**Product**
A petrol-electric hybrid quadcopter that carries a small payload over farmland for long flights. It carries sensors and cameras and has no spraying equipment.

**Who needs it and why**
- Survey and inspection crews who now land every half hour to change batteries.
- They drive to the field, unfold the aircraft, fly a whole block in one go and drive on.

**Performance**
- Payload 2 kg, hung below the aircraft and fed from its 48 V supply.
- At least 1.5 hours of hovering with full payload.
- On-board generator of the 2 kW class.
- Total lift at least 1.6 times the take-off weight.
- If the engine stops, at least 2 minutes of hovering to land.

**Size and mass**
- Take-off mass at most 20 kg, with fuel and payload.
- At most 2.4 m across, over the turning propellers.
- Folded for transport: within 850 × 850 mm, 700 mm high. Folding and unfolding need no tools.

**Use and environment**
- Takes off from stubble and rough grass: 150 mm of clear height under everything but the landing gear and the payload.
- Survives a level landing at 3 g.
- Flies in dry weather, often in dust.
- The electronics can be run from a ground supply with the engine off.
- Broadcasts remote identification.

**Volume and cost**
- 150 aircraft a year.
- A professional tool in the middle of its market. Cost matters, but endurance and repair in the field come first.
- Processes and suppliers are open.

**Design reasoning**

**What hovering costs**

I budget 13.1 kg dry. With 4 litres of petrol (3.0 kg) and 2 kg of payload that makes 18.1 kg, or 178 N, so each rotor lifts 44 N in the hover.

A 705 mm propeller sweeps 0.39 m². The ideal power is 44.4^1.5 / √(2 × 1.225 × 0.39) = 303 W per rotor. At 58 % overall efficiency the four draw 2.1 kW. The generator's rectifier should deliver 2.35 kW to the bus, so the engine alone carries the hover. Power goes inversely with diameter: 560 mm propellers would need 2.6 kW and drain the batteries all the time.

The rotors stand on a 1,400 mm circle. Neighbours are 990 mm apart, which leaves 285 mm between discs and makes 2,105 mm over the tips.

**Folding round the body**

Arms that fold down are the obvious choice. They fail here: the arm's axis is 422 mm above the ground, and the motor pod reaches about 526 mm from the hinge. So the arms swing sideways through 137.5°, each along one side of the body, until its tube rests on a nose of the next hinge base. The blades fold back along the arms. Folded, the aircraft measures about 763 mm square and 614 mm high.

**The hinge under full thrust**

I size each arm for 100 N of thrust, which acts 471 mm from the hinge: 47 N·m. Each arm root is a milled 6061 socket between two 3 mm phenolic laminate plates, 46 mm apart. Lift presses the socket's upper edge inward against the hinge base and pulls its lower edge outward. Over about 47 mm that is 1,000 N, shared by the hinge pin and the lock pin in the lower plate. The lock pin's slot in the upper plate can therefore be open outward, and the pin swings out with the arm.

The lock's 4.5 mm tip bears on 1.9 mm below the countersink: 500 / (4.5 × 1.9) = 58 MPa. Bare laminate would wear there, and these holes keep the arms spread in flight, so each hole in the lower plate is lined with a turned stainless bush. Its 8 mm body bears on 2 mm of laminate: 500 / (8 × 2) = 31 MPa. A flange sunk into the plate's upper face takes the push of the lock's point.

The arm is a 28 × 25 mm carbon tube. Where it leaves the socket it sees 43 N·m, or 55 MPa. A 20 × 17 mm tube would see 115 MPa and bend three times as far, about 10 mm against 3.4 mm at 70 GPa.

**Rotor drive**

Each rotor is driven directly by an outrunner rated at 1.8 N·m, 3.8 N·m peak. With 70 % propeller efficiency, the hover at 3,000 rpm takes 1.4 N·m. At 4,200 rpm, the top speed, thrust and torque are 1.96 times as large: 87 N and 2.7 N·m. Two 6902 bearings carry a 15 mm shaft, and a circlip under the lower one takes the lift.

Blades are moulded in PA6-GF30, 600 of each hand a year. Each has a 7075 bush moulded in, which turns between stainless washers, so the friction is on metal and not on nylon.

**The generator under the belly**

The engine is a 38 × 28 mm two-stroke of 31.8 cm³. At 4 bar and 13,000 rpm it makes 400,000 × 31.8·10⁻⁶ × 217 = 2.76 kW at the crank. The 4 bar is my estimate. The crank stands upright, with the cooling fan above and the generator below, and the generator also starts the engine.

Crankcase, cylinder and piston are cut from solid aluminium. At 150 a year, castings wouldn't repay their tools. The piston's 6061 softens above about 200 °C, and a two-stroke's crown runs hotter, so it must change to a piston alloy such as 4032.

The whole module stands on four rubber mounts, clamped to two 12 mm carbon rails. The rails run on 46 mm behind the far hangers, and the payload hooks on there.

A metal-geared servo works the throttle. Its 0.5 N·m gives 36 N at the 14 mm lever; the force that the carburettor needs is still to be measured.

**Landing on two legs**

At 20 kg and 3 g each leg takes 294 N. It leans 9°, so where the 20 × 17 mm tube leaves its socket the moment is 294 × 53 mm = 16 N·m, or 42 MPa. The skid rests on a rubber cap at each end. Beside the tee its 16 × 13 mm tube sees 147 × 259 mm = 38 N·m, or 168 MPa. A block between the plates shares each leg's bending between them.

**How the pieces are made**

- Laminate plates are routed; sheet-metal parts are laser-cut, except the tank's straps, which are bent from flat bar.
- Highly loaded fittings are milled from 6061, the propeller hubs from 7075.
- The three plain side covers are alike, 450 a year, and are moulded in ASA with draft. The fourth holds the voltmeter and aerials and is printed in PA12, like the shroud and air box.
- The canopy is vacuum-formed ASA.
- The tank is rotation-moulded HDPE, with its filler neck welded on.

**Power and leads**

Two six-cell 3.3 Ah packs in series buffer the 48 V bus. Each arm has a pair of 4.4 mm leads and a signal lead inside its tube. A loose loop behind the hinge pays out 60 mm, of which folding takes 46 mm. Sleeves cover the cross bolts' threads inside the tube. Fuel hoses hang slack between tank and engine, because the engine shakes on its mounts.

The autopilot, radios, speed controllers, carburettor, ignition and remote identification beacon are bought.

**Assembly and service**

The lower plate comes first, with lock bushes, hinge bases, boards, rectifier and packs. The generator module is built on its cradle and hung below, then come tank and legs. Covers and upper plate close the body. The arms are then pinned in and plugged in through hatches, before the canopy goes on.

With the canopy off, the packs lift out through the upper plate. The generator's stator is keyed and clamped, not glued, because it must come off to reach the engine's screws.

**Check against the brief**

- Payload 2 kg on a 48 V supply: met. At 3 g it bends each rail by 29 N × 23 mm = 0.7 N·m, or only 8 MPa, and the power board has a 5 A socket for it; hooks and lead come with the payload. It hangs 75 mm behind the centre, which shifts the balance by 8 mm.
- 1.5 hours: to be tested. The rotors need 3.15 kWh, the electronics' 30 W and a payload at its full 5 A another 0.4 kWh. From 3.0 kg of petrol, up to 0.84 kg per kWh is allowed. I expect about 0.7, which gives 1.8 hours.
- 2 kW generator: to be tested; 2.35 kW at the bus is calculated.
- Lift of 1.6 times the weight: to be tested. The bus is laid out for 122 A, which scales to about 350 N, or 2.0 times.
- Two minutes without the engine: to be tested. 3.3 Ah at 47 A is 4.2 minutes from full packs.
- 20 kg: to be tested. The budget gives 18.1 kg, but its 13.1 kg of dry mass is an estimate.
- 2.4 m across: met, 2,105 mm.
- Folded size: met, 763 × 763 × 614 mm. The locks have wings, so no tools are needed.
- 150 mm clear height: met. The lowest point is the crank's end, at 196 mm. The muffler, at 207 mm, still needs a spark arrester for dry stubble.
- 3 g level landing: to be tested. The leg and skid tubes see 42 and 168 MPa; whether they hold isn't shown until their maker states the bending strength. The printed tees need drop tests, and so do the arm roots: a landing pulls their upper edge outward, where the lock's slot is open and only the hinge pin and the lock's clamping hold.
- Dry weather and dust: to be tested. The intake has a foam filter, but the canopy's vents are open and the folds have no seals. The boards therefore need a protective coating.
- Ground supply: met, by a socket that feeds only the electronics.
- Remote identification: the beacon is fitted; its range is to be tested.
- 150 a year: the processes suit it. Cost: not costed.
- Repair in the field: to be tried. A blade comes off with one bolt and, once the canopy is off, an arm with its hinge pin and plugs.

**Weak spots**

- Above about 19.5 kg the hover takes more than the generator gives, so mass growth costs endurance before it reaches the 20 kg limit. With the payload at 5 A that point falls to about 18 kg. The buyer has to say what the payload draws; then mass must come down or engine power go up to suit.
- With the engine stopped, full thrust would draw about 130 A from the packs at their 44 V, more than their 125 A fuse allows. The autopilot therefore caps the packs' current at 110 A. That is 4.8 kW, 2.3 times what the hover takes, and still lifts 2.3^(2/3) = 1.7 times the weight.
- One leg a side saves fittings, but a landing on one skid tip bends the leg far harder than a level one. If one tip took the whole 588 N, the leg would see 588 N × 304 mm = 179 N·m, or 476 MPa against 42 MPa. On rough ground a broken leg would tip the aircraft over with its rotors turning. This need is missed. How much of the load one tip takes before the others touch has to be worked out; then legs, sockets, skids and the printed tees between them must be sized for it and drop-tested before release. Stronger tubes and tees will add mass. The model doesn't have them yet.
- The locks need a cycle test. Bushes take the wear in the lower plate, but in the upper one the locks' collars turn on bare laminate, which will wear. It needs a steel wear plate under each collar, not drawn so far.

design.py (build123d, millimetres) builds the pieces and their assembly, and ends with product, the parts list, where each made piece names the folder of its shop programs. Its other words: bodies: what moves as one, the first standing still; joins: how the copies of a body hold; joints: a tree, each at 0 in the pose drawn; stops: copies that meet at the end of a range; loops: pins that close a linkage; cables: drawn only; order: each copy with the way it comes from, and how far; show: about six seconds of the product at work; carries: the load of its use; yearly: how many are made in a year; spec: the ratings, loads, sizes and flows of such a product; drives: what moves each axis; tools: tool points with their payload; balances: it walks, flies, swims or balances. Part 1 of 5:

FILE: design.py
"""Hybrid petrol-electric quadcopter: folding arms, folding propellers and a 2 kW two-stroke generator under the body."""
import functools
import math

from build123d import *


# ---- Layout. The arms are numbered far right, far left, near left, near right.
WHEELBASE = 1400
ROTOR_R = WHEELBASE / 2
ARM_ANGLES = (45, 135, 225, 315)
ROTOR_ANGLES = (137, 44, 129, 51)
ROTOR_HANDS = (1, -1, 1, -1)  # 1 turns anticlockwise, seen from above
WING_ANGLES = (12, 0, 60, 106)  # from each arm's own direction
ARM_Z = 422
PITCH = {2: 0.4, 2.5: 0.45, 3: 0.5, 4: 0.7, 5: 0.8, 6: 1, 8: 1.25, 10: 1}
CLEAR = {3: 3.4, 4: 4.5, 5: 5.5}  # clearance holes for screws
LEAD_IN = 0.6  # the chamfer at the mouth of a seat

# ---- Centre frame
PLATE_T, PLATE_GAP, PLATE_W = 3, 46, 326
FLOOR_Z = ARM_Z - PLATE_GAP / 2  # top of the lower plate
BELLY_Z, DECK_Z = FLOOR_Z - PLATE_T, FLOOR_Z + PLATE_GAP + PLATE_T
HINGE_R, PIN_Y, POST_R = 229, 24, 9
PIN_D, LOCK_TIP_D, LOCK_TURNS, LOCK_GRIP = 6, 4.5, 6, 14
LOCK_POINT_D, LOCK_POINT_L, LOCK_SINK_D = 2, 2.3, 7  # the point and its countersink draw home an arm that is 3 degrees short
LOCK_BUSH = (8, 10, 1)  # body, flange and the flange's thickness, sunk into the lower plate
LOCK_BORE, LOCK_MOUTH_D, LOCK_MOUTH_ANGLE = PIN_D + 0.2, 7.2, 60  # the cone leads the lock pin's O-ring into the socket
DISC_SPRING, DISC_RISE, DISC_WASHER = (12.5, 6.2, 0.7), 0.1, (18, 6.4, 1.6)  # DIN 2093 A, which rises 0.3 when free; a nested pair presses with 1200 N
DISC_STACK = DISC_WASHER[2] + 2 * DISC_SPRING[2] + DISC_RISE
PIN_HEAD, PIN_KEY, PIN_KEY_DEEP = 3.5, 3, 2.5
FOLD, REST_R = 137.5, 2  # a folded arm's tube lies on a nose of the next hinge base
BASE_L, BASE_WALL, BUSH_SINK = 34, 4, 1.2
BASE_SCREWS = [(x, y) for x in (-38, -19) for y in (-20, 20)]  # from the hinge
STANDOFF_D, STANDOFF_X, STANDOFF_Y, STANDOFF_THREAD = 6, 55, 155, 9
COVER_Y, COVER_WALL, COVER_H, COVER_FLAT, COVER_DRAFT = 168, 2.4, 45.8, 108, 0.6
COVER_END = (127, 175.5)
METER_W, METER_H, METER_Z = 64, 27, 18
METER_BUTTON = [(12, 11), (12, -2), (18, -6), (24, -2), (24, 11)]
WINDOW_X, WINDOW_H = (37, 109), 18
AERIAL_X, AERIAL_L, AERIAL_Y, AERIAL_Z = 92, 36, 173, 9
CANOPY_T, CANOPY_WALL, CANOPY_H, CANOPY_EDGE, CANOPY_CORNER = 2, 1.6, 39, 165, 127  # the sheet, and what it thins to on the crown
CANOPY_FOOT = [(138, -140), (162, -122), (162, 122), (138, 141)]
CANOPY_SHOULDER = [(152, -87, 22), (152, 104, 22)]
CANOPY_CROWN = [(84, -100), (84, 126)]
VENT_X, VENT_W, VENT_FIRST, VENT_STEP, VENT_LENGTHS = 50, 3.2, 20, 9, (21, 27, 33, 24)
MARK_L, MARK_DEEP, MARK_PLACES = 17, 0.5, (20, 36)
CORNER_VENTS, CORNER_VENT_D = [(105 + 15 * k, 112 - 6 * k) for k in range(3)], 6
MAST_Y, MAST_D, MAST_L, MAST_FLAT, MAST_HOLE, MAST_NOTCH = -76, 5, 118, 0.5, 12, (7, 11.5)
FOOT_H, FOOT_DEEP, FOOT_THREAD, SEAT_H, SEAT_DEEP = 46, 16, 6.1, 16, 12
FOOT_D, FOOT_SCREW_Z = 11, 42.5  # the set screw is reached above the canopy
FOOT_FLANGE, FOOT_PIN_D, FOOT_PIN_X = (21, 3), 2, 8
PUCK_D, PUCK_BASE_H = 58, 7
BEACON_TAPE = (16, 28, 1)

# ---- Inside the body
PACK, PACK_X, PACK_Y, PACK_STRAP_Y, WEBBING = (43, 136, 36), 22, 68, (44, 108), (20, 1)
POWER_BOARD, POWER_BOARD_AT, POWER_HOLES = (150, 72), (0, -44), (140, 50)
GOVERNOR, GOVERNOR_AT, GOVERNOR_HOLES = (48, 66), (-104, 7), (40, 58)
BOARD_T, BOARD_CORNER, ACCESS_D = 2, 3, 7
PLUG_HATCH, PLUG_HATCH_AT = (76, 64), (76, -47)  # in the upper plate, over the sockets at each end of the power board
POLE_PITCH = {"arm": 7.2, "pack": 10.5, "generator": 14, "ground": 5}  # XT60, XT150, M5 terminals, XT30
# Sockets on the two boards: x and y from the board's middle, and the way from the plus pin (or pin 1) to the others
POWER_SOCKETS = {"arm 1": (59, 11, 90), "arm 2": (-59, 11, 90), "arm 3": (-59, -11, 90), "arm 4": (59, -11, 90), "pack 1": (46, 17, 90), "pack 2": (-46, 17, 270),
                 "signal 1": (69, 11, 90), "signal 2": (-69, 11, 90), "signal 3": (-69, -11, 90), "signal 4": (69, -11, 90), "payload": (-59, 24, 0),
                 "generator": (-29, -29, 180), "ground": (45, -27, 90), "autopilot": (47, -8, 90), "governor": (-47, -0.5, 90), "panel": (-46.8, -27.5, 90)}
GOVERNOR_SOCKETS = {"supply": (18, -17, 90), "autopilot": (18, -1, 90), "servo": (18, 15, 90), "pick-up": (7, 28, 0), "probe": (-7, 28, 0), "ignition": (-18, 15, 90),
                    "starter": (7, -28, 0), "level": (-18, -15, 90)}
RECTIFIER, RECTIFIER_FINS, RECTIFIER_Y, RECTIFIER_HOLES = (96, 46, 35), 17, -116, (106, 34)
SINK_FAN, SINK_FAN_X = (40, 40, 10), 21
FEED_HOLES, FEED_D = [(-68, 30), (68, 30), (76, -128)], 20
TRAY_AT, TRAY_HOLES, TRAY_T, DAMPER_H, DAMPER_NECK = (0, -34), (56, 36), 2, 10, 6
AUTOPILOT, AUTOPILOT_PORTS = (46, 46, 16), (-15, -5, 5, 15)
RADIO, RADIO_X, RADIO_Y, AERIAL_FEED = (28, 50, 12), 88, 45, (96, -132)

# ---- Arms
TUBE_D, TUBE_BORE, TUBE_START, TUBE_L = 28, 25, 228, 415
SOCKET_H, BARREL_D, BARREL_END, CABLE_BORE = 45.8, 35, 41, 22
SOCKET_BOLT_X, LUG_W, LUG_L, LUG_Z, LUG_SCREW = 17, 13, 12, -27, (35, -22.5)
SLIT_W, SOCKET_SAW = 1.5, (50, 33, -35)  # the slitting saw's diameter, and where its centre stops
BOLT_SLEEVE = (5, 3.2, 24.4)  # keeps the leads off each cross bolt's thread
COLLAR_D, COLLAR_H, WING_L, WING_H = 13, 7, 52, 8
POD_TOP, POD_UNDER, POD_WALL, POD_ROOF = 16, -13, 2.5, 3.5
POD_OUTLINE = [(-97, 17, 0), (-64, 17, 20), (-36, 41, 40), (22, 41, 30), (50, 25, 18), (57, 0, 60)]  # x, half width, corner radius
POD_STEP, EAR_X, EAR_Y, POD_BOLT_X, POD_SLIT_END = -54, -91, 20, -74, -79
POD_SCREWS = [(x, s * y) for x, y in ((-38, 32), (32, 30)) for s in (-1, 1)]
POD_COVER_T, ESC, ESC_X, ESC_HOLES, ESC_THREAD = 1.5, (60, 38, 14), 12, (50, 28), 4.5
LEAD_HOLE, LEAD_HOLE_D = (-31.5, 0), 12
SPINE_W, SPINE_H, SPINE_END, NECK_DIMPLES, NECK_DIMPLE = 10, 1.5, -45, [(-68, s * 10) for s in (-1, 1)], (5, 1.5)  # the rib along the neck, and a recess on each side of it

# ---- Rotor motors: 36 slots, 42 poles; heights from the mount's top
MOTOR_D, MOTOR_BASE_D, MOTOR_PCD, HUB_PCD, MOTOR_WINDOWS = 84, 76, 40, 32, 8
STATOR_D, STATOR_BORE, STATOR_Z, STATOR_H = 75, 50, 10.5, 11
MAGNET_D, RING_Z, RING_H = 80.4, 9, 16
ROTOR_BEARING = (15, 28, 7, 19.2)  # 6902: bore, outside, width, inner ring
PILOT_H, BEARING_GAP = 3.5, 5.5
BEARING_TOP = PILOT_H + 2 * ROTOR_BEARING[2] + BEARING_GAP
BEARING_LIP = 1  # over the upper bearing, clear under the tips of the hub plate's screws
BELL_UNDER, BELL_TOP, BELL_BOSS = 26, 29, 32
SHAFT_HEAD, SHAFT_BORE, BELL_BORE = (18, 2), 11, ROTOR_BEARING[0] - 0.05

# ---- Propellers; heights from the bell's boss
PIVOT_X, HUB_W, HUB_FOOT, HUB_BEAM, HUB_PLATE_T = 33, 22, 3, 9, 3
ROOT_T, ROOT_R, NECK_T, WASHER_T = 9, 13, 4.4, 0.8  # the eye is a deep ring round a large bush, as thick as nylon moulds without voids
WAVE_GAP, BLADE_BUSH_D, BLADE_SHOULDER, BLADE_THREAD = 0.7, 16, 16, 7
HUB_BLOCK = HUB_BEAM + ROOT_T + 2 * WASHER_T + WAVE_GAP
BLADE_FOLD, BLADE_STOW = (-105, 105), 90
# along the blade from its pivot: leading edge, trailing edge, rise at the pivot line, pitch angle, thickness, fullness (1 is a plain bar)
BLADE_ROWS = [(0, 13, -13, 0, 0, NECK_T, 1), (13, 13, -13, 0, 0, NECK_T, 1), (26, 16, -20, 0, 8, 4.4, 0.45), (44, 17.5, -32, 0.5, 17, 4.3, 0.1), (66, 18.5, -44, 1, 19, 4.3, 0),
              (94, 19, -49, 2, 16.5, 4.3, 0), (120, 19, -47, 2.5, 14, 4.2, 0), (152, 18, -39, 3, 11.5, 4, 0), (190, 17, -32, 3.5, 9.5, 3.6, 0), (242, 15, -25, 4, 7.5, 3, 0),
              (292, 13.5, -19.5, 4, 6.5, 2.4, 0), (303, 12, -19, 3, 6, 2.4, 0.1), (310, 7, -19.5, -2, 5, 2.6, 0.3), (315, -2, -20.5, -10, 3, 3, 0.5), (319, -14, -22, -20, 0, 3.2, 0.7)]
BLADE_LAND, BLADE_CAMBER = 0.9, 0.035

# ---- Landing gear
TRACK, SKID_Z, SKID_D, SKID_L, LEG_D, LEG_LEAN = 430, 12, 16, 612, 20, 9
LEG_RUN = (BELLY_Z - SKID_Z) / math.cos(math.radians(LEG_LEAN))
LEG_TOP_X = TRACK / 2 - LEG_RUN * math.sin(math.radians(LEG_LEAN))
LEG_L, LEG_SEAT, LEG_BOLT_Z, LEG_FLATS = 368, -9, -30, 23.6
LEG_SCREWS = [(-19, -15), (-19, 15), (2, -17), (2, 17)]
BLOCK_WEB, BLOCK_W, BLOCK_FOOT, BLOCK_SCREW_Y = (-14, -6), 44, 5, 15
TEE_L, TEE_H, TEE_BOLT_Y, TEE_BOLT_Z, TEE_FLATS, TEE_SINK = 90, 48, 34, 34, (21, 25), 1.2
CAP_D, CAP_BORE, CAP_L, CAP_END = 24, 15.6, 40, 4

# ---- Rails and cradle
RAIL_X, RAIL_Z, RAIL_D, RAIL_START, RAIL_L = 120, 251, 12, -142, 240
PAYLOAD_Y = 75  # the rails run on behind the far hangers for the payload's hooks, clear of the generator
HANGER_Y, HANGER_T, HANGER_SCREWS, HANGER_CLAMP_Z = (-35, 48), 8, (1, 19), -11.5
CLAMP_Y, CLAMP_L, CLAMP_SCREW_X, CLAMP_JAW, SHELF_Z, SHELF_T = (-118, 15), 36, -11.5, 9, -14, 4
MOUNT_X, MOUNT_D, MOUNT_H, MOUNT_STUD = 90, 15, 15, 10
CRADLE_T, CRADLE_Z = 3, RAIL_Z + SHELF_Z + MOUNT_H
POST_AT, POST_H, BRACKET_AT, BRACKET_H, FOOT_SCREWS = (45, -122), 97, (-50, -114), 34, (9, 19)
POST_W, POST_T, BRACE_SCREWS, PLATE_SCREWS = 8, 14, (69, 81), (37, 55)  # the screws by their height on the post
SOCKET_PLATE_T, SOCKET_SCREW_X, SOCKET_THREAD = 2, 6.5, 4
TANK_W, TANK_Y, TANK_Z, TANK_WALL, NECK_Y, NECK_D, NECK_BORE, NECK_H, FILLER_H = 212, (45, 130, 234), (228, 386), 3, 202, 32, 24, 5, 12
TANK_DRAFT, TANK_PORTS, RESERVE_AT, CLUNK = 1, [(-84, 136), (-84, 118)], (-30, 32), (12, 16)  # outlet, primer return and the switch at the last 0.6 litres
HOSE_END = (5.4, 3.5)  # outside and bore of the 3 x 5 hose on a nipple
STRAP_Y, STRAP_W, STRAP_T, STRAP_X, STRAP_SCREW_X = (78, 116), 18, 1.5, 103, 114

# ---- Engine, 32 cc: x runs along the cylinder, z along the crank
ENGINE_AT = (0, -20, 300)
BORE, THROW, ROD_L, CRANK_ANGLE = 38, 14, 56, 60
WEB_R, WEB_IN, WEB_OUT, JOURNAL_D = 26, 5.7, 15, 12
TAPER_L, TAPER_END_D, FAN_Z, CUP_Z = 12, 9.6, 34.5, 80.5
KEY_W, KEY_L, KEY_FLOOR, KEYWAY_TOP = 3, 10, 3.6, 6.8  # DIN 6885 A 3 x 3 x 10
CRANK_PIN_D, PISTON_PIN_D, PIN_L, ROD_T, ROD_SHANK = 10, 8, 30, 10, (8, 4)
ROD_EYES, ROD_ENDS, THRUST_WASHER = (14, 11), (20, 16), (18, 10.1, 0.5)  # needle cages K 10 x 14 x 10 and K 8 x 11 x 10
OIL_SAW, OIL_SLOTS = 20, [(0, 16.2), (0, -16.2), (ROD_L + 14.9, 0)]  # where the saw's centre stops
CRANK_EYE, END_FLOAT = CRANK_PIN_D - 0.03, 0.1
CRANK_BEARING, SEAL = (12, 28, 8, 17.1), (12, 22, 7)  # 6001
CRANK_SEAT = CRANK_BEARING[1] - 0.025  # tight until the case reaches 95 C; the rings go in with retaining compound, which holds them beyond
CHAMBER_H, CASE_H, CASE_NECK, CASE_FACE, CASE_PCD = 15.5, 28, 33, 33.5, 50
CASE_SCREWS, CASE_DOWEL = [(6, 32), (-24, 23)], (-9, 31)
GASKET_T, EXHAUST_GASKET_T = 0.5, 1.5
CYLINDER_X = CASE_FACE + GASKET_T
CYLINDER, CYLINDER_DROP, PORT_FACE = (70, 76, 70), 4, 33  # the fins reach further below the bore than above; the port faces are sunk into them
CYLINDER_SCREW, CYLINDER_DOWEL, EARTH_DROP = (23.5, 23), (12, 24), 26
PLATING, MOUTH_CHAMFER = 0.04, 1  # the bore is honed larger by its hard nickel, which brings it to size
BORE_L, DOME_D, DOME_H, PLUG_SEAT = 52.8, 24, 5, 66
FIN_FIRST, FIN_PITCH, FIN_GAP, FIN_COUNT = 6, 4, 2.5, 14
HEAD_PITCH, HEAD_GAP, HEAD_FLOOR, PROBE_ROOM = 5.2, 3.2, 62.5, (8, 5)
# Ports for 4 bar at 13000 rpm: the exhaust is open for 170 degrees, the transfers for 129, the inlet for 154
TRANSFER_X, TRANSFER_W, TRANSFER_L, TRANSFERS = 21.5, 8, 30.5, [(11, 38), (-3, 28)]  # two a side: y, and the aim away from the exhaust
TRANSFER_FEED, SKIRT_WINDOW = (51, 30, 15.5), (18, 5)
INTAKE_Z, INTAKE_D, INTAKE_PORT, INTAKE_SCREW, INTAKE_FLANGE = 16, 16, (20, 13, 5.5), (8, 13), (28, 38)
EXHAUST_Z, EXHAUST_PORT, EXHAUST_SCREW, FLANGE_ROOM = 29.5, (21, 11, 3.5), 16, 1.5
PISTON_SKIRT, PISTON_CROWN, RING_GROOVE = -14, 16, (11.5, 1.3, 34.6)
PISTON_PLAY = (0.07, 0.16, 0.25)  # cold, in the honed bore: at the skirt's foot, under the ring and on the top land
PEG_D, PEG_L, PEG_TIP_R, PEG_ANGLE = 1.5, 4, 18.1, -45  # keeps the ring's ends between the ports
PEG_HOLE = PEG_D - 0.01
PULSE_D, PULSE_Y, PULSE_Z = 2.5, -21.5, 5  # the way by which crankcase pressure works the fuel pump
INTAKE_X, EXHAUST_X = CYLINDER_X + INTAKE_Z, CYLINDER_X + EXHAUST_Z
INSULATOR_T, CARB_T, ADAPTER_T, AIR_BOX, AIR_BOX_T, AIR_LID_T, KNOB_AT = 19, 32, 5, (60, 54), 14, 22, (8, 12)
FOAM_T, FOAM_Z, AIR_BOX_SCREW_Y = 6, 6, 14.5
THROTTLE_Y, LEVER_R, LEVER_Z, THROTTLE = -62, 14, 24, 75
SERVO_EAR_Z, SERVO_HOLES, SERVO_FEET = 8, (-30.5, 11.5), (-22, 3)
GEN_STATOR, GEN_Z, GEN_CUP_D, GEN_MAGNET_D = (88, 36, 18), -75, 100, 95
CARRIER_END, CARRIER_BORE, CARRIER_STEP = -GEN_Z - 0.1, 18, 62  # the stator stands just proud, and is keyed and clamped: it comes off to reach the engine's screws
STATOR_CLAMP, STATOR_PCD, STATOR_KEY_FLOOR = (46, 2), 27, GEN_STATOR[1] / 2 - 1.8
FAN_D, FAN_BLADES, FAN_PLATE_T, SHROUD_R, SHROUD_TOP, SHROUD_END, SHROUD_WALL = 84, 12, 1.5, 47, 58, 108, 1.5
INLET_R, INLET_BARS = (10, 33), 18
COWL_T, COWL_GAP, COWL_Z, COWL_BENDS, COWL_FOOT, COWL_SCREWS = 1, 1, (-35, 41), (4, 1.5), (42, 84, 54), [(x, s * 49.5) for x in (48, 78) for s in (-1, 1)]
SHROUD_EARS, SENSOR_R = [(-50, 0), (-17, -47), (-17, 47)], 36
SPARK_LEAD, SENSOR_SCREWS = 28, [(-SENSOR_R, 11), (-SENSOR_R, 18)]  # the magnet meets the pick-up so many degrees before top dead centre
IGNITION, IGNITION_AT, IGNITION_EAR, IGNITION_EAR_T = (34, 54, 22), (63, -13), 31, 2

# ---- Exhaust
PIPE_D, PIPE_WALL, PIPE_BEND, PIPE_OUT, PIPE_Y, PIPE_Z, PIPE_DOWN_X = 20, 0.8, 40, 104, -180, 354, -81
FLANGE_T, CAN_D, CAN_WALL, CAN_X, CAN_Z, CAN_CAP_T = 3, 40, 0.8, (-100, 96), 227, 1
OUTLET_D, OUTLET_L, OUTLET_UP, STAY_D, STAY_X, GUSSET = 12, 26, 7, 6, 66, (28, 34)
BRACE_T, BRACE_BEND, BRACE_EAR, BRACE_EDGE = 2, 2, 10, 5.5  # behind the pipe

UP = (Align.CENTER, Align.CENTER, Align.MIN)
DOWN = (Align.CENTER, Align.CENTER, Align.MAX)


def polar(radius, count, start=0):
    return [(radius * math.cos(a := math.radians(start + 360 * k / count)), radius * math.sin(a)) for k in range(count)]


def corners(size, centre=(0, 0)):
    return [(centre[0] + sx * size[0] / 2, centre[1] + sy * size[1] / 2) for sx in (-1, 1) for sy in (-1, 1)]


def swung(points, angle):
    c, s = math.cos(math.radians(angle)), math.sin(math.radians(angle))
    return [(x * c - y * s, x * s + y * c) for x, y in points]


def at_hinges(points):
    """Places given from one hinge, at all four."""
    return [p for a in ARM_ANGLES for p in swung([(HINGE_R + x, y) for x, y in points], a)]


def level(points, z):
    return [(x, y, z) for x, y in points]


def seat(point, out=(0, 0, 1)):
    """The place of a screw or hole whose head looks along out."""
    return Plane(point, z_dir=out).location


def outline(points, plane=Plane.XY):
    """A sketch through (x, y) or (x, y, corner radius)."""
    with BuildSketch(plane) as sketch:
        with BuildLine():
            Polyline(*[p[:2] for p in points], close=True)
        make_face()
        for x, y, radius in [p for p in points if len(p) > 2 and p[2]]:
            fillet(sketch.vertices().sort_by_distance((x, y, 0))[0], radius)
    return sketch.sketch


def half_section(points):
    """The sketch of a turned piece, from (radius, z)."""
    return outline(points, Plane.XZ)


def hollows(sketch):
    """The inside corners of a sketch's outline, where a cutter leaves its radius."""
    face = sketch.faces()[0]
    inside = lambda v: sum(face.is_inside((v.X + x, v.Y + y, 0)) for x, y in polar(0.2, 24, 4))
    return [v for v in sketch.vertices() if inside(v) > 13]


def holes(points, d, depth, out=(0, 0, 1)):
    with Locations(*[seat(p, out) for p in points]):
        Cylinder(d / 2, depth, align=DOWN, mode=Mode.SUBTRACT)


def seats(points, d, depth, out=(0, 0, 1), lead=LEAD_IN):
    """Bores with a chamfered mouth."""
    holes(points, d, depth, out)
    with Locations(*[seat(p, out) for p in points]):
        Cone(d / 2, d / 2 + lead, lead, align=DOWN, mode=Mode.SUBTRACT)


def tapped(points, d, depth, out=(0, 0, 1)):
    """Blind threads, drilled three pitches deeper."""
    holes(points, d, depth, out)
    holes(points, d - PITCH[d], depth + 3 * PITCH[d], out)


def block(x, y, z, mode=Mode.ADD):
    with Locations((sum(x) / 2, sum(y) / 2, sum(z) / 2)):
        Box(abs(x[1] - x[0]), abs(y[1] - y[0]), abs(z[1] - z[0]), mode=mode)


def make_tube(d, bore, length):
    with BuildPart() as tube:
        Cylinder(d / 2, length, align=UP)
        if bore:
            Cylinder(bore / 2, length, align=UP, mode=Mode.SUBTRACT)
    return tube.part


# ======== Standard parts
@functools.cache
def make_cap_screw(d, length):
    head, key = {2.5: (4.5, 2), 3: (5.5, 2.5), 4: (7, 3), 5: (8.5, 4)}[d]
    with BuildPart() as screw:
        revolve(half_section([(0, -length), (0.38 * d, -length), (d / 2, 0.12 * d - length), (d / 2, 0), (head / 2, 0), (head / 2, 0.9 * d), (head / 2 - 0.1 * d, d), (0, d)]), Axis.Z)
        with BuildSketch(Plane.XY.offset(d)):
            RegularPolygon(key / 2, 6, major_radius=False)
        extrude(amount=-0.55 * d, mode=Mode.SUBTRACT)
    return screw.part


@functools.cache
def make_button_screw(d, length):
    head, high, key = 1.9 * d, 0.55 * d, {3: 2, 4: 2.5}[d]
    with BuildPart() as screw:
        revolve(half_section([(0, -length), (0.38 * d, -length), (d / 2, 0.12 * d - length), (d / 2, 0), (head / 2, 0), (head / 2, 0.15 * high), (0.4 * head, 0.62 * high), (0.24 * head, high), (0, high)]), Axis.Z)
        with BuildSketch(Plane.XY.offset(high)):
            RegularPolygon(key / 2, 6, major_radius=False)
        extrude(amount=-0.6 * high, mode=Mode.SUBTRACT)
    return screw.part


@functools.cache
def make_sunk_screw(d, length):
    with BuildPart() as screw:
        revolve(half_section([(0, -length), (0.4 * d, -length), (d / 2, 0.1 * d - length), (d / 2, -0.62 * d), (1.12 * d, 0), (0, 0)]), Axis.Z)
        with BuildSketch():
            RegularPolygon(d / 3, 6, major_radius=False)
        extrude(amount=-0.44 * d, mode=Mode.SUBTRACT)
    return screw.part


@functools.cache
def make_tapping_screw(length):
    with BuildPart() as screw:
        revolve(half_section([(0, -length), (0.3, -length), (1.45, 2.3 - length), (1.45, 0), (2.75, 0), (2.75, 1.4), (1.8, 2.4), (0, 2.4)]), Axis.Z)
        block((-1.5, 1.5), (-0.35, 0.35), (1.2, 2.4), Mode.SUBTRACT)
        block((-0.35, 0.35), (-1.5, 1.5), (1.2, 2.4), Mode.SUBTRACT)
    return screw.part


@functools.cache
def make_nut(d, plain=False):
    """With a nylon insert, or plain."""
    flats, high, whole = {3: (5.5, 2.4, 4), 4: (7, 3.2, 5), 5: (8, 4.7, 6.2), 8: (13, 6.8, 9.2)}[d]
    with BuildPart() as nut:
        with BuildSketch():
            RegularPolygon(flats / 2, 6, major_radius=False)
        extrude(amount=high)
        Cylinder(0.45 * flats, high if plain else whole, align=UP)
        Cylinder(d / 2, whole, align=UP, mode=Mode.SUBTRACT)
    return nut.part


@functools.cache
def make_shoulder_screw(d, length, thread, thread_l, head, high):
    """Origin under the head."""
    with BuildPart() as screw:
        revolve(half_section([(0, -length - thread_l), (thread / 2, -length - thread_l), (thread / 2, -length), (d / 2, -length), (d / 2, 0), (head / 2, 0), (head / 2, 0.4 * high), (0.32 * head, high), (0, high)]), Axis.Z)
        with BuildSketch(Plane.XY.offset(high)):
            RegularPolygon(d / 4, 6, major_radius=False)
        extrude(amount=-0.8 * high, mode=Mode.SUBTRACT)
    return screw.part


def make_ring(d, bore, high):
    with BuildPart() as ring:
        add(make_tube(d, bore, high))
        chamfer(ring.edges().filter_by(GeomType.CIRCLE), 0.3)
    return ring.part


def make_inner_ring(bearing):
    return make_ring(bearing[3], bearing[0], bearing[2])


def make_outer_ring(bearing):
    return make_ring(bearing[1], bearing[3] + 0.5, bearing[2])


def make_bush():
    with BuildPart() as bush:
        revolve(half_section([(3, -5), (3.7, -5), (4, -4.5), (4, 0), (6, 0), (6, 1), (3.3, 1), (3, 0.7)]), Axis.Z)
    return bush.part


def make_cable_bush():
    """Origin under its flange."""
    r = CABLE_BORE / 2
    with BuildPart() as bush:
        revolve(half_section([(r - 1.5, -8, 0.5), (r, -8), (r, 0), (r + 1.2, 0), (r + 1.2, 1), (r - 1.5, 1, 0.5)]), Axis.Z)
    return bush.part


def make_o_ring(bore, cord):
    with BuildPart() as ring:
        Torus((bore + cord) / 2, cord / 2)
    return ring.part


def make_set_screw(d, length):
    with BuildPart() as screw:
        revolve(half_section([(0, -length), (0.38 * d, -length), (d / 2, 0.12 * d - length), (d / 2, 0), (0, 0)]), Axis.Z)
        with BuildSketch():
            RegularPolygon(d / 4, 6, major_radius=False)
        extrude(amount=-d / 2, mode=Mode.SUBTRACT)
    return screw.part


HEXAGON_STANDOFF_MALE_M = 3  # both threads, major diameter
HEXAGON_STANDOFF_MALE_PITCH = 0.5  # thread pitch
HEXAGON_STANDOFF_MALE_L = 6  # length of the hexagon, the height that it gives
HEXAGON_STANDOFF_MALE_STUD = 6  # stud length
HEXAGON_STANDOFF_MALE_AF = 5.5  # width across flats
HEXAGON_STANDOFF_MALE_DEPTH = 4.5  # female thread depth


def make_hexagon_standoff_male_standoff():
    up, down = (Align.CENTER, Align.CENTER, Align.MIN), (Align.CENTER, Align.CENTER, Align.MAX)
    with BuildPart() as standoff:
        Cylinder(0.59 * HEXAGON_STANDOFF_MALE_AF, HEXAGON_STANDOFF_MALE_L, align=up)
        chamfer(standoff.edges().filter_by(GeomType.CIRCLE), 0.08 * HEXAGON_STANDOFF_MALE_AF)  # turned ends, which cut the hexagon's corners
        with BuildSketch():
            RegularPolygon(HEXAGON_STANDOFF_MALE_AF / 2, 6, major_radius=False, rotation=30)
        extrude(amount=HEXAGON_STANDOFF_MALE_L, mode=Mode.INTERSECT)
        with Locations((0, 0, HEXAGON_STANDOFF_MALE_L)):
            Cylinder(HEXAGON_STANDOFF_MALE_M / 2, HEXAGON_STANDOFF_MALE_DEPTH, align=down, mode=Mode.SUBTRACT)  # female thread, at its major diameter
        Cylinder(HEXAGON_STANDOFF_MALE_M / 2 - 0.65 * HEXAGON_STANDOFF_MALE_PITCH, 1.5 * HEXAGON_STANDOFF_MALE_PITCH, align=down)  # undercut
        with Locations((0, 0, -1.5 * HEXAGON_STANDOFF_MALE_PITCH)):
            Cylinder(HEXAGON_STANDOFF_MALE_M / 2, HEXAGON_STANDOFF_MALE_STUD - 1.5 * HEXAGON_STANDOFF_MALE_PITCH, align=down)  # stud
        chamfer(standoff.edges().group_by(Axis.Z)[0], 0.6 * HEXAGON_STANDOFF_MALE_PITCH)
    return standoff.part


def make_circlip():
    with BuildPart() as clip:
        with BuildSketch():
            with Locations((0, 0.4)):
                Circle(8.9)
            with Locations((0, -8)):
                RectangleRounded(11, 4.6, 1.5)
            Circle(7.15, mode=Mode.SUBTRACT)
            with Locations((0, -9)):
                Rectangle(3.6, 6, mode=Mode.SUBTRACT)
            with Locations((-3.6, -8.4), (3.6, -8.4)):
                Circle(0.85, mode=Mode.SUBTRACT)
        extrude(amount=1)
    return clip.part


def make_disc_spring():
    """As fitted, standing on its outer rim."""
    d, bore, t = DISC_SPRING
    with BuildPart() as spring:
        revolve(half_section([(d / 2, 0), (d / 2, t), (bore / 2, t + DISC_RISE), (bore / 2, DISC_RISE)]), Axis.Z)
    return spring.part


def make_damper_ball():
    """A hollow ball whose necks button into the deck and the tray."""
    r, top, waist = DAMPER_NECK / 2, DAMPER_H + TRAY_T, DAMPER_H / 2
    with BuildPart() as ball:
        revolve(half_section([(2, -PLATE_T - 1.5), (r + 0.5, -PLATE_T - 1.5), (r + 1.3, -PLATE_T), (r, -PLATE_T), (r, 0), (r + 1.3, 0), (7, waist, 5), (r + 1.3, DAMPER_H), (r, DAMPER_H), (r, top),
                              (r + 1.3, top), (r + 0.5, top + 1.5), (2, top + 1.5), (2, DAMPER_H - 1), (3.8, DAMPER_H - 1), (6, waist, 4), (3.8, 1), (2, 1)]), Axis.Z)
    return ball.part


def make_ring_terminal():
    """M3; the barrel runs along x."""
    with BuildPart() as terminal:
        Cylinder(2.9, 0.8, align=UP)
        block((0, 8), (-1.5, 1.5), (0, 0.8))
        with Locations(seat((7, 0, 1.7), (1, 0, 0))):
            Cylinder(1.6, 5, align=UP)
            Cylinder(1, 5, align=UP, mode=Mode.SUBTRACT)
        holes([(0, 0, 0.8)], 3.2, 0.8)
    return terminal.part


def make_stud_plate():
    """One end plate of an engine mount."""
    with BuildPart() as plate:
        Cylinder(MOUNT_D / 2 - 0.3, MOUNT_D / 10, align=UP)
        Cylinder(2, MOUNT_STUD, align=DOWN)
        chamfer(plate.faces().sort_by(Axis.Z)[0].edges(), 0.48)
    return plate.part


def make_buffer_rubber(d, high):
    with BuildPart() as rubber:
        with Locations((0, 0, d / 10)):
            Cylinder(d / 2, high - d / 5, align=UP)
    return rubber.part


def make_grommet():
    """Origin on the panel's upper face."""
    bore, lip = 15, 2
    with BuildPart() as grommet:
        with Locations((0, 0, lip / 2), (0, 0, -PLATE_T - lip / 2)):
            Cylinder(FEED_D / 2 + 2.5, lip)
        fillet(grommet.edges(), 0.4 * lip)
        Cylinder(FEED_D / 2, PLATE_T, align=DOWN)
        holes([(0, 0, lip)], bore, PLATE_T + 2 * lip)
        fillet(grommet.edges().filter_by(GeomType.CIRCLE).filter_by(lambda e: abs(e.radius - bore / 2) < 0.01), 0.2 * lip)
    return grommet.part


def make_needles(bore, outside, count):
    """A needle cage, about its middle."""
    needle = (outside - bore) / 2
    middle = (bore + needle) / 2
    with BuildPart() as needles:
        Cylinder(middle + 0.25 * needle, ROD_T - 0.2)
        Cylinder(middle - 0.2 * needle, ROD_T, mode=Mode.SUBTRACT)
        with PolarLocations(middle, count):
            Cylinder(needle / 2 - 0.01, ROD_T - 2.2)
    return needles.part


def make_key():
    with BuildPart() as key:
        with BuildSketch():
            SlotOverall(KEY_L, KEY_W)
        extrude(amount=KEY_W)
        chamfer(key.faces().sort_by(Axis.Z)[0].edges() + key.faces().sort_by(Axis.Z)[-1].edges(), 0.2)
    return key.part


def make_case(size, radius):
    """A bought unit in its closed case."""
    with BuildPart() as case:
        with BuildSketch():
            RectangleRounded(size[0], size[1], radius)
        extrude(amount=size[2])
        chamfer(case.edges().group_by(Axis.Z)[-1], 1)
    return case.part


# ======== Centre frame
STANDOFFS = [p for k in range(4) for p in swung([(-STANDOFF_X, -STANDOFF_Y), (STANDOFF_X, -STANDOFF_Y)], 90 * k)]
CANOPY_SCREWS = STANDOFFS[0:2] + STANDOFFS[4:6]
LEG_HOLES = [(s * (LEG_TOP_X + x), y) for s in (1, -1) for x, y in LEG_SCREWS]
BLOCK_HOLES = [(s * (LEG_TOP_X + sum(BLOCK_WEB) / 2), y) for s in (1, -1) for y in (-BLOCK_SCREW_Y, BLOCK_SCREW_Y)]
HANGER_HOLES = [(s * (RAIL_X + x), y) for s in (1, -1) for y in HANGER_Y for x in HANGER_SCREWS]
STRAP_HOLES = [(s * STRAP_SCREW_X, y) for y in STRAP_Y for s in (1, -1)]
BOARD_HOLES = corners(POWER_HOLES, POWER_BOARD_AT) + corners(GOVERNOR_HOLES, GOVERNOR_AT)
RECTIFIER_SCREWS = corners(RECTIFIER_HOLES, (0, RECTIFIER_Y))
DAMPERS = corners(TRAY_HOLES, TRAY_AT)
WEBBING_X = PACK_X + PACK[0] / 2


@functools.cache
def plate_outline():
    with BuildSketch() as plate:
        Rectangle(PLATE_W, PLATE_W)
        for angle in ARM_ANGLES[:2]:
            RectangleRounded(2 * (HINGE_R + POST_R), 2 * (PIN_Y + POST_R), POST_R, rotation=angle)
        fillet(hollows(plate), 20)
    return plate.sketch


def make_lower_plate():
    with BuildPart() as plate:
        extrude(plate_outline(), PLATE_T)
        holes(level(at_hinges([(0, -PIN_Y)]), PLATE_T), PIN_D, PLATE_T)
        holes(level(at_hinges([(0, PIN_Y)]), PLATE_T), LOCK_BUSH[0] - 0.04, PLATE_T)  # the lock bushes are pressed in
        holes(level(at_hinges([(0, PIN_Y)]), PLATE_T), LOCK_BUSH[1] + 0.2, LOCK_BUSH[2])
        holes(level(at_hinges(BASE_SCREWS) + STANDOFFS + BOARD_HOLES + RECTIFIER_SCREWS, PLATE_T), CLEAR[3], PLATE_T)
        holes(level(LEG_HOLES + HANGER_HOLES + STRAP_HOLES, PLATE_T), CLEAR[4], PLATE_T)
        with BuildSketch():  # cable ways, slots for the packs' straps and air windows
            with Locations(*FEED_HOLES):
                Circle(FEED_D / 2)
            with Locations(*[(s * (WEBBING_X + 2), y) for s in (-1, 1) for y in PACK_STRAP_Y]):
                SlotOverall(WEBBING[0] + 6, 4, rotation=90)
            with Locations(POWER_BOARD_AT):
                RectangleRounded(90, 40, 8)
            with Locations((-82, 84), (82, 84)):
                RectangleRounded(30, 62, 8)
        extrude(amount=PLATE_T, mode=Mode.SUBTRACT)
    return plate.part


def make_lock_bush():
    """Lines a lock hole in the lower plate, flush on both sides; its countersink draws the lock pin home."""
    (d, flange, t), bore, sink = LOCK_BUSH, LOCK_TIP_D / 2 + 0.15, LOCK_SINK_D / 2
    with BuildPart() as bush:
        revolve(half_section([(bore, 0), (d / 2, 0), (d / 2, PLATE_T - t), (flange / 2, PLATE_T - t), (flange / 2, PLATE_T), (sink, PLATE_T), (bore, PLATE_T - sink + bore)]), Axis.Z)
    return bush.part


def make_upper_plate():
    with BuildPart() as plate:
        extrude(plate_outline(), PLATE_T)
        holes(level(at_hinges([(0, -PIN_Y)]), PLATE_T), PIN_D, PLATE_T)
        holes(level(STANDOFFS, PLATE_T), CLEAR[3], PLATE_T)
        holes(level(DAMPERS, PLATE_T), DAMPER_NECK, PLATE_T)
        holes([(FOOT_PIN_X, MAST_Y, PLATE_T)], FOOT_PIN_D + 0.1, PLATE_T)
        holes(level([(0, MAST_Y)] + BLOCK_HOLES + [(s * AERIAL_FEED[0], AERIAL_FEED[1]) for s in (-1, 1)], PLATE_T), CLEAR[4], PLATE_T)
        holes(level([(x, y) for x, y in BOARD_HOLES if abs(x) > PLUG_HATCH_AT[0] + PLUG_HATCH[0] / 2 or y > 0], PLATE_T), ACCESS_D, PLATE_T)  # for the key to the boards' screws, where no window lies over them
        with Locations(*level(at_hinges(BASE_SCREWS), PLATE_T)):
            CounterSinkHole(CLEAR[3] / 2, 3.4, PLATE_T, 90)
        with BuildSketch():
            for angle in ARM_ANGLES:  # open slots, through which the lock pins swing out
                with Locations(Rot(0, 0, angle) * Pos(HINGE_R + 8, PIN_Y - 0.3)):
                    SlotCenterToCenter(16, PIN_D + 1.4)
            with Locations((0, PACK_Y)):  # the packs lift out here
                RectangleRounded(2 * WEBBING_X + 10, PACK[1] + 4, 8)
            with Locations((0, RECTIFIER_Y)):  # the rectifier's fans draw from the canopy's vents
                RectangleRounded(2 * SINK_FAN_X + SINK_FAN[0], SINK_FAN[1], 10)
            with Locations(*[(s * PLUG_HATCH_AT[0], PLUG_HATCH_AT[1]) for s in (-1, 1)]):
                RectangleRounded(*PLUG_HATCH, 6)
            with Locations((-95, 88), (95, 88)):
                RectangleRounded(60, 56, 10)
        extrude(amount=PLATE_T, mode=Mode.SUBTRACT)
    return plate.part


def standoff_profile():
    r = STANDOFF_D / 2
    return [(0, 0), (r - 0.3, 0), (r, 0.3), (r, PLATE_GAP - 0.3), (r - 0.3, PLATE_GAP), (0, PLATE_GAP)]


def make_standoff():
    with BuildPart() as post:
        revolve(half_section(standoff_profile()), Axis.Z)
        tapped([(0, 0, PLATE_GAP)], 3, STANDOFF_THREAD)
        tapped([(0, 0, 0)], 3, STANDOFF_THREAD, (0, 0, -1))
    return post.part


def make_hinge_base():
    """The web between the plates behind each arm. Its face stops the spread arm, and its nose the folded arm of the corner before."""
    face, back, side = -POST_R, -POST_R - BASE_L, BASE_SCREWS[1][1] + 4.5
    clear = (POST_R + 0.8) * math.sqrt(2) - PIN_Y
    bevel = lambda x: (x, x + clear)  # clears the socket as it swings
    sin, cos = math.sin(math.radians(FOLD)), math.cos(math.radians(FOLD))
    rest = HINGE_R + (PIN_Y - TUBE_D / 2 - REST_R + cos * (HINGE_R + face - REST_R - PIN_Y)) / sin  # the nose's centre
    nose = rest + REST_R / math.tan(math.pi / 8)
    with BuildPart() as base:
        with BuildSketch():
            add(outline([bevel(face), (face, nose, REST_R), (face + side - nose, side, 8.5), (back, side, 4), (back, side - 9, 4), (face - BASE_WALL, side - 9, 8.5),
                         (face - BASE_WALL, 9 - side, 8.5), (back, 9 - side, 4), (back, -side, 4), bevel(-side - clear)]))
        extrude(amount=PLATE_GAP)
        holes([(face, 0, PLATE_GAP / 2)], CABLE_BORE, 14, (1, 0, 0))
        holes([(face, 0, PLATE_GAP / 2)], CABLE_BORE + 3, BUSH_SINK, (1, 0, 0))
        with BuildSketch(Plane.XZ):  # a window in each cheek
            with Locations((back + 15, PLATE_GAP / 2)):
                RectangleRounded(22, 21, 6.5)
        extrude(amount=nose, both=True, mode=Mode.SUBTRACT)
        tapped(level(BASE_SCREWS, PLATE_GAP), 3, 8)
        tapped(level(BASE_SCREWS, 0), 3, 8, (0, 0, -1))
    return base.part


def cover_shell():
    """The wall that closes one side between the plates, flaring out to the hinges; two sleeves hold it on the standoffs. All hangs from the top face, with draft."""
    (x, y), top = COVER_END, Plane.XY.offset(COVER_H)
    with BuildPart() as cover:
        with BuildSketch(top):
            with BuildLine():
                for s in (-1, 1):
                    TangentArc((s * COVER_FLAT, -COVER_Y), (s * x, -y), tangent=(s, 0))
                    TangentArc((s * COVER_FLAT, COVER_WALL - COVER_Y), (s * (x + 1.7), 1.7 - y), tangent=(s, 0))
                    Line((s * x, -y), (s * (x + 1.7), 1.7 - y))
                for wall in (0, COVER_WALL):
                    Line((-COVER_FLAT, wall - COVER_Y), (COVER_FLAT, wall - COVER_Y))
            make_face()
        extrude(amount=COVER_H, dir=(0, 0, -1), taper=COVER_DRAFT)
        block((-COVER_FLAT, COVER_FLAT), (1 - COVER_Y, 6 - STANDOFF_Y), (COVER_H - 2, COVER_H))
        with BuildSketch(top):  # ribs that stand on the lower plate
            with Locations(*[(s * x, 4.8 - COVER_Y) for s in (-1, 1) for x in (WINDOW_X[0] - 2, WINDOW_X[1] + 2)]):
                Rectangle(2.2, 8)
        extrude(amount=COVER_H, dir=(0, 0, -1), taper=COVER_DRAFT)
        sleeves = level(STANDOFFS[:2], COVER_H)
        with Locations(*sleeves):
            Cone(4.8, 5.1, 18, align=DOWN)
            Cone(STANDOFF_D / 2 + 0.15, STANDOFF_D / 2 + 0.35, 18, align=DOWN, mode=Mode.SUBTRACT)
        brow = [(-WINDOW_X[1], COVER_H), (10 - WINDOW_X[1], COVER_H - 10), (WINDOW_X[1] - 10, COVER_H - 10), (WINDOW_X[1], COVER_H)]
        extrude(outline(brow, Plane.XZ.offset(COVER_Y - 1)), 3, dir=(0, -1, 0))
        cut = [(-COVER_Y - 1.5, COVER_H), (-COVER_Y - 1.3, COVER_H - 11), (-COVER_Y - 3, COVER_H - 11), (-COVER_Y - 3, COVER_H)]
        extrude(outline(cut, Plane.YZ), WINDOW_X[1], both=True, mode=Mode.SUBTRACT)
    return cover.part


def make_side_cover():
    return cover_shell()


def make_panel_cover():
    with BuildPart() as cover:
        add(cover_shell())
        block((-METER_W / 2 - 3, METER_W / 2 + 3), (-COVER_Y - 4, 6 - COVER_Y), (METER_Z - METER_H / 2 - 3, COVER_H - 10))
        block((-42, 42), (-COVER_Y - 1.5, -CANOPY_EDGE - 0.5), (COVER_H - 1, COVER_H + 5))  # the tab that meets the canopy
        block((-METER_W / 2 - 0.2, METER_W / 2 + 0.2), (-COVER_Y - 5, 8 - COVER_Y), (METER_Z - METER_H / 2 - 0.2, METER_Z + METER_H / 2 + 0.2), Mode.SUBTRACT)
        for s in (-1, 1):
            block((s * WINDOW_X[0], s * WINDOW_X[1]), (-COVER_Y - 1, 4 - COVER_Y), (0, WINDOW_H), Mode.SUBTRACT)
            with Locations(seat((s * (AERIAL_X + AERIAL_L), -AERIAL_Y, AERIAL_Z), (s, 0, 0))):
                Cylinder(3, 8, align=DOWN)
            holes([(s * (AERIAL_X + AERIAL_L + 4), -AERIAL_Y, AERIAL_Z)], 3.3, 20, (s, 0, 0))
    return cover.part


def canopy_dome(inset=0):
    """The faceted crown, down to below the flange, with rounded creases; inset gives the inside."""
    points = level(CANOPY_FOOT, 0) + CANOPY_SHOULDER + level(CANOPY_CROWN, CANOPY_H)
    hull = ConvexPolyhedron([(s * x, y, z) for x, y, z in points for s in (-1, 1)], mode=Mode.PRIVATE)
    crease = 7
    with BuildPart() as core:
        Box(500, 500, 120)
        for facet in hull.faces():
            if facet.normal_at().Z > -0.5:
                split(bisect_by=Plane(facet.center() - facet.normal_at() * crease, z_dir=facet.normal_at()), keep=Keep.BOTTOM)
        offset(amount=crease - inset, kind=Kind.ARC)
    return core.part


# The near slope of the canopy: x across, y up the slope, z out of it
SLOPE = Plane((0, CANOPY_FOOT[0][1], 0), x_dir=(1, 0, 0), z_dir=(0, -CANOPY_H, CANOPY_CROWN[0][1] - CANOPY_FOOT[0][1]))
VENTS = [(s * (VENT_X + length / 2), VENT_FIRST + k * VENT_STEP, length) for k, length in enumerate(VENT_LENGTHS) for s in (-1, 1)]


def canopy_rim():
    a, b = CANOPY_EDGE, CANOPY_CORNER
    return outline([(x, y, 6) for k in range(4) for x, y in swung([(b, -a), (a, -b)], 90 * k)])


def mast_opening():
    """Round the mast's foot, with a notch for the leads."""
    wide, reach = MAST_NOTCH
    with BuildSketch() as opening:
        with Locations((0, MAST_Y)):
            Circle(MAST_HOLE / 2)
        with Locations((0, MAST_Y - reach / 2)):
            SlotOverall(reach, wide, rotation=90)
    return opening.sketch


def make_canopy():
    outside, inside = canopy_dome(), canopy_dome(CANOPY_WALL)
    with BuildPart() as canopy:
        add(outside)
        split(bisect_by=Plane.XY, keep=Keep.TOP)
        extrude(canopy_rim(), CANOPY_T, dir=(0, 0, 1))
        add(inside, mode=Mode.SUBTRACT)
        with BuildSketch(SLOPE.offset(1)):
            for x, y, length in VENTS:
                with Locations((x, y)):
                    SlotOverall(length, VENT_W)
        extrude(amount=-CANOPY_T - 2, mode=Mode.SUBTRACT)
        with BuildSketch(SLOPE):
            with Locations(*[(0, y) for y in MARK_PLACES]):
                SlotOverall(MARK_L, VENT_W)
        extrude(amount=-MARK_DEEP, mode=Mode.SUBTRACT)
        holes([(s * x, y, CANOPY_H) for x, y in CORNER_VENTS for s in (-1, 1)], CORNER_VENT_D, CANOPY_H - 6)
        extrude(mast_opening().moved(Pos(0, 0, CANOPY_H)), CANOPY_T, dir=(0, 0, -1), mode=Mode.SUBTRACT)
        holes(level(CANOPY_SCREWS, CANOPY_T), CLEAR[3] + 0.6, CANOPY_T)
    return canopy.part


def mast_foot_profile():
    r, outer, (flange, t) = MAST_D / 2 + 0.05, FOOT_D / 2, FOOT_FLANGE
    return [(0, 0), (flange / 2, 0), (flange / 2, t), (outer + 1, t), (outer, t + 1), (outer, FOOT_H - 0.5), (outer - 0.5, FOOT_H), (r, FOOT_H), (r, FOOT_H - FOOT_DEEP), (0, FOOT_H - FOOT_DEEP)]


def make_mast_foot():
    with BuildPart() as foot:
        revolve(half_section(mast_foot_profile()), Axis.Z)
        tapped([(0, 0, 0)], 4, FOOT_THREAD, (0, 0, -1))
        holes([(FOOT_D / 2, 0, FOOT_SCREW_Z)], 3, FOOT_D / 2, (1, 0, 0))
        holes([(FOOT_PIN_X, 0, FOOT_FLANGE[1])], FOOT_PIN_D, FOOT_FLANGE[1])
    return foot.part


def make_mast():
    """The set screw bears on its flat, which keeps the compass's heading."""
    with BuildPart() as mast:
        Cylinder(MAST_D / 2, MAST_L, align=UP)
        chamfer(mast.edges().filter_by(GeomType.CIRCLE), 0.4)
        block((MAST_D / 2 - MAST_FLAT, MAST_D), (-MAST_D, MAST_D), (FOOT_DEEP - 6, FOOT_DEEP - 1), Mode.SUBTRACT)
    return mast.part


def puck_seat_profile():
    r = MAST_D / 2 + 0.05
    return [(r, 0), (3.7, 0), (4, 0.3), (4, SEAT_H - 5), (7, SEAT_H - 2), (16, SEAT_H - 2), (16, SEAT_H), (0, SEAT_H), (0, SEAT_DEEP), (r, SEAT_DEEP)]


def make_puck_seat():
    with BuildPart() as puck_seat:
        revolve(half_section(puck_seat_profile()), Axis.Z)
    return puck_seat.part


def make_puck_base():
    with BuildPart() as base:
        revolve(half_section([(0, 0), (PUCK_D / 2 - 3, 0, 2), (PUCK_D / 2, PUCK_BASE_H - 2.5, 2), (PUCK_D / 2 - 2, PUCK_BASE_H), (0, PUCK_BASE_H)]), Axis.Z)
    return base.part


def make_puck_dome():
    with BuildPart() as dome:
        revolve(half_section([(0, 0), (PUCK_D / 2 - 3, 0), (PUCK_D / 2 - 4, 5.5, 4), (10, 6.5), (0, 6.5)]), Axis.Z)
    return dome.part


def make_meter():
    """Origin in the middle of its face, which looks along +z."""
    with BuildPart() as meter:
        Box(METER_W, METER_H, 14, align=DOWN)
        block((-15, 7), (-3, 7), (-1, 0), Mode.SUBTRACT)
        extrude(outline(METER_BUTTON), 1, dir=(0, 0, -1), mode=Mode.SUBTRACT)
        with Locations((-2, -9, 0)), GridLocations(7, 0, 3, 1):  # lamps
            Cylinder(1.5, 1, align=UP)
    return meter.part


def make_meter_digits():
    with BuildPart() as digits:
        block((-15, 7), (-3, 7), (-1, 0.3))
    return digits.part


def make_meter_button():
    with BuildPart() as button:
        extrude(outline(METER_BUTTON, Plane.XY.offset(-1)), 4, dir=(0, 0, 1))
        chamfer(button.edges().group_by(Axis.Z)[-1], 1)
    return button.part


def make_beacon_tape():
    with BuildPart() as tape:
        Box(*BEACON_TAPE, align=DOWN)
    return tape.part


def make_beacon_board():
    with BuildPart() as board:
        Box(18, 30, 2, align=UP)
        block((-5, 5), (-11, -2), (2, 3.2))
        block((-7, -1), (2, 6), (2, 3.5))
    return board.part

def make_beacon_plug():
    with BuildPart() as plug:
        block((0, 8), (8, 24), (2, 5))
    return plug.part


def make_tray():
    with BuildPart() as tray:
        with BuildSketch():
            RectangleRounded(TRAY_HOLES[0] + 13, AUTOPILOT[1] + 4, 6)
            RectangleRounded(24, 24, 5, mode=Mode.SUBTRACT)
        extrude(amount=TRAY_T)
        holes(level(corners(TRAY_HOLES), TRAY_T), DAMPER_NECK, TRAY_T)
    return tray.part


def make_autopilot():
    with BuildPart() as autopilot:
        add(make_case(AUTOPILOT, 4))
        with PolarLocations(AUTOPILOT[0] / 2, 3, 180, 270), Locations(*[(0, y, 9.5) for y in AUTOPILOT_PORTS]):  # rows of keyed sockets
            Box(6, 8, 5, mode=Mode.SUBTRACT)
    return autopilot.part


def make_board(size, pattern):
    with BuildPart() as board:
        with BuildSketch():
            RectangleRounded(*size, BOARD_CORNER)
        extrude(amount=BOARD_T)
        holes(level(corners(pattern), BOARD_T), 3.2, BOARD_T)
    return board.part


def make_power_board():
    return make_board(POWER_BOARD, POWER_HOLES)


def make_governor_board():
    return make_board(GOVERNOR, GOVERNOR_HOLES)


def make_rectifier():
    w, d, h = RECTIFIER
    with BuildPart() as unit:
        Box(w, d, h - RECTIFIER_FINS, align=UP)
        Box(RECTIFIER_HOLES[0] + 10, d, 6, align=UP)
        with Locations((0, 0, h - RECTIFIER_FINS)), GridLocations(4.1, 0, 24, 1):
            Box(1.2, d, RECTIFIER_FINS, align=UP)
        holes(level(corners(RECTIFIER_HOLES), 6), 3, 6)
    return unit.part


def make_sink_fan():
    """Blows down into the rectifier's fins."""
    with BuildPart() as fan:
        add(make_case(SINK_FAN, 4))
        holes([(0, 0, SINK_FAN[2])], 37.4, SINK_FAN[2])
        Cylinder(10.5, SINK_FAN[2] - 1, align=UP)
        with PolarLocations(15, 4, 45):
            Box(10, 2, 1.5, align=UP)
        with Locations((0, 0, 5.5)), PolarLocations(13.4, 7):
            Box(8, 9, 0.8, rotation=(35, 0, 0))
    return fan.part


def make_pack_strap():
    wide, t = WEBBING
    with BuildPart() as strap:
        with BuildSketch(Plane.XZ):
            with Locations((0, (PACK[2] - PLATE_T) / 2)):
                Rectangle(2 * WEBBING_X + 2 * t, PACK[2] + PLATE_T + 2 * t)
                Rectangle(2 * WEBBING_X, PACK[2] + PLATE_T, mode=Mode.SUBTRACT)
        extrude(amount=wide / 2, both=True)
    return strap.part


# ======== Landing gear; z runs up the leg
LEG_FACE = Plane.XY.rotated((0, LEG_LEAN, 0))  # where the leg socket meets the lower plate


def make_leg_socket():
    with BuildPart() as socket:
        with BuildSketch(Plane.XY.offset(-7)):
            with Locations((-6, 0)):
                RectangleRounded(39, 45, 6)
        extrude(amount=14)
        split(bisect_by=LEG_FACE, keep=Keep.BOTTOM)
        with BuildSketch(Plane.XY.offset(-7)):
            Circle(13.3)
            Rectangle(30, LEG_FLATS, mode=Mode.INTERSECT)
        extrude(amount=-40)
        seats([(0, 0, -47)], LEG_D + 0.05, 47 + LEG_SEAT, (0, 0, -1))
        holes([(0, LEG_FLATS / 2, LEG_BOLT_Z)], 4.2, LEG_FLATS, (0, 1, 0))
        holes([LEG_FACE.from_local_coords(p) for p in LEG_SCREWS], 4, 12, LEG_FACE.z_dir)
    return socket.part


def make_leg_block():
    """Stands between the plates over each leg, and shares the leg's bending between them."""
    xs = [x for x, _ in LEG_SCREWS]
    with BuildPart() as web:
        block((min(xs) - 5, max(xs) + 5), (-BLOCK_W / 2, BLOCK_W / 2), (0, BLOCK_FOOT))
        block(BLOCK_WEB, (-BLOCK_W / 2, BLOCK_W / 2), (0, PLATE_GAP))
        with BuildSketch(Plane.YZ):
            with Locations((0, PLATE_GAP / 2 + 3)):
                RectangleRounded(18, 26, 5.5)
        extrude(amount=BLOCK_WEB[0], mode=Mode.SUBTRACT)
        holes(level(LEG_SCREWS, BLOCK_FOOT), CLEAR[4], BLOCK_FOOT)
        tapped([(sum(BLOCK_WEB) / 2, s * BLOCK_SCREW_Y, PLATE_GAP) for s in (-1, 1)], 4, 9)
    return web.part
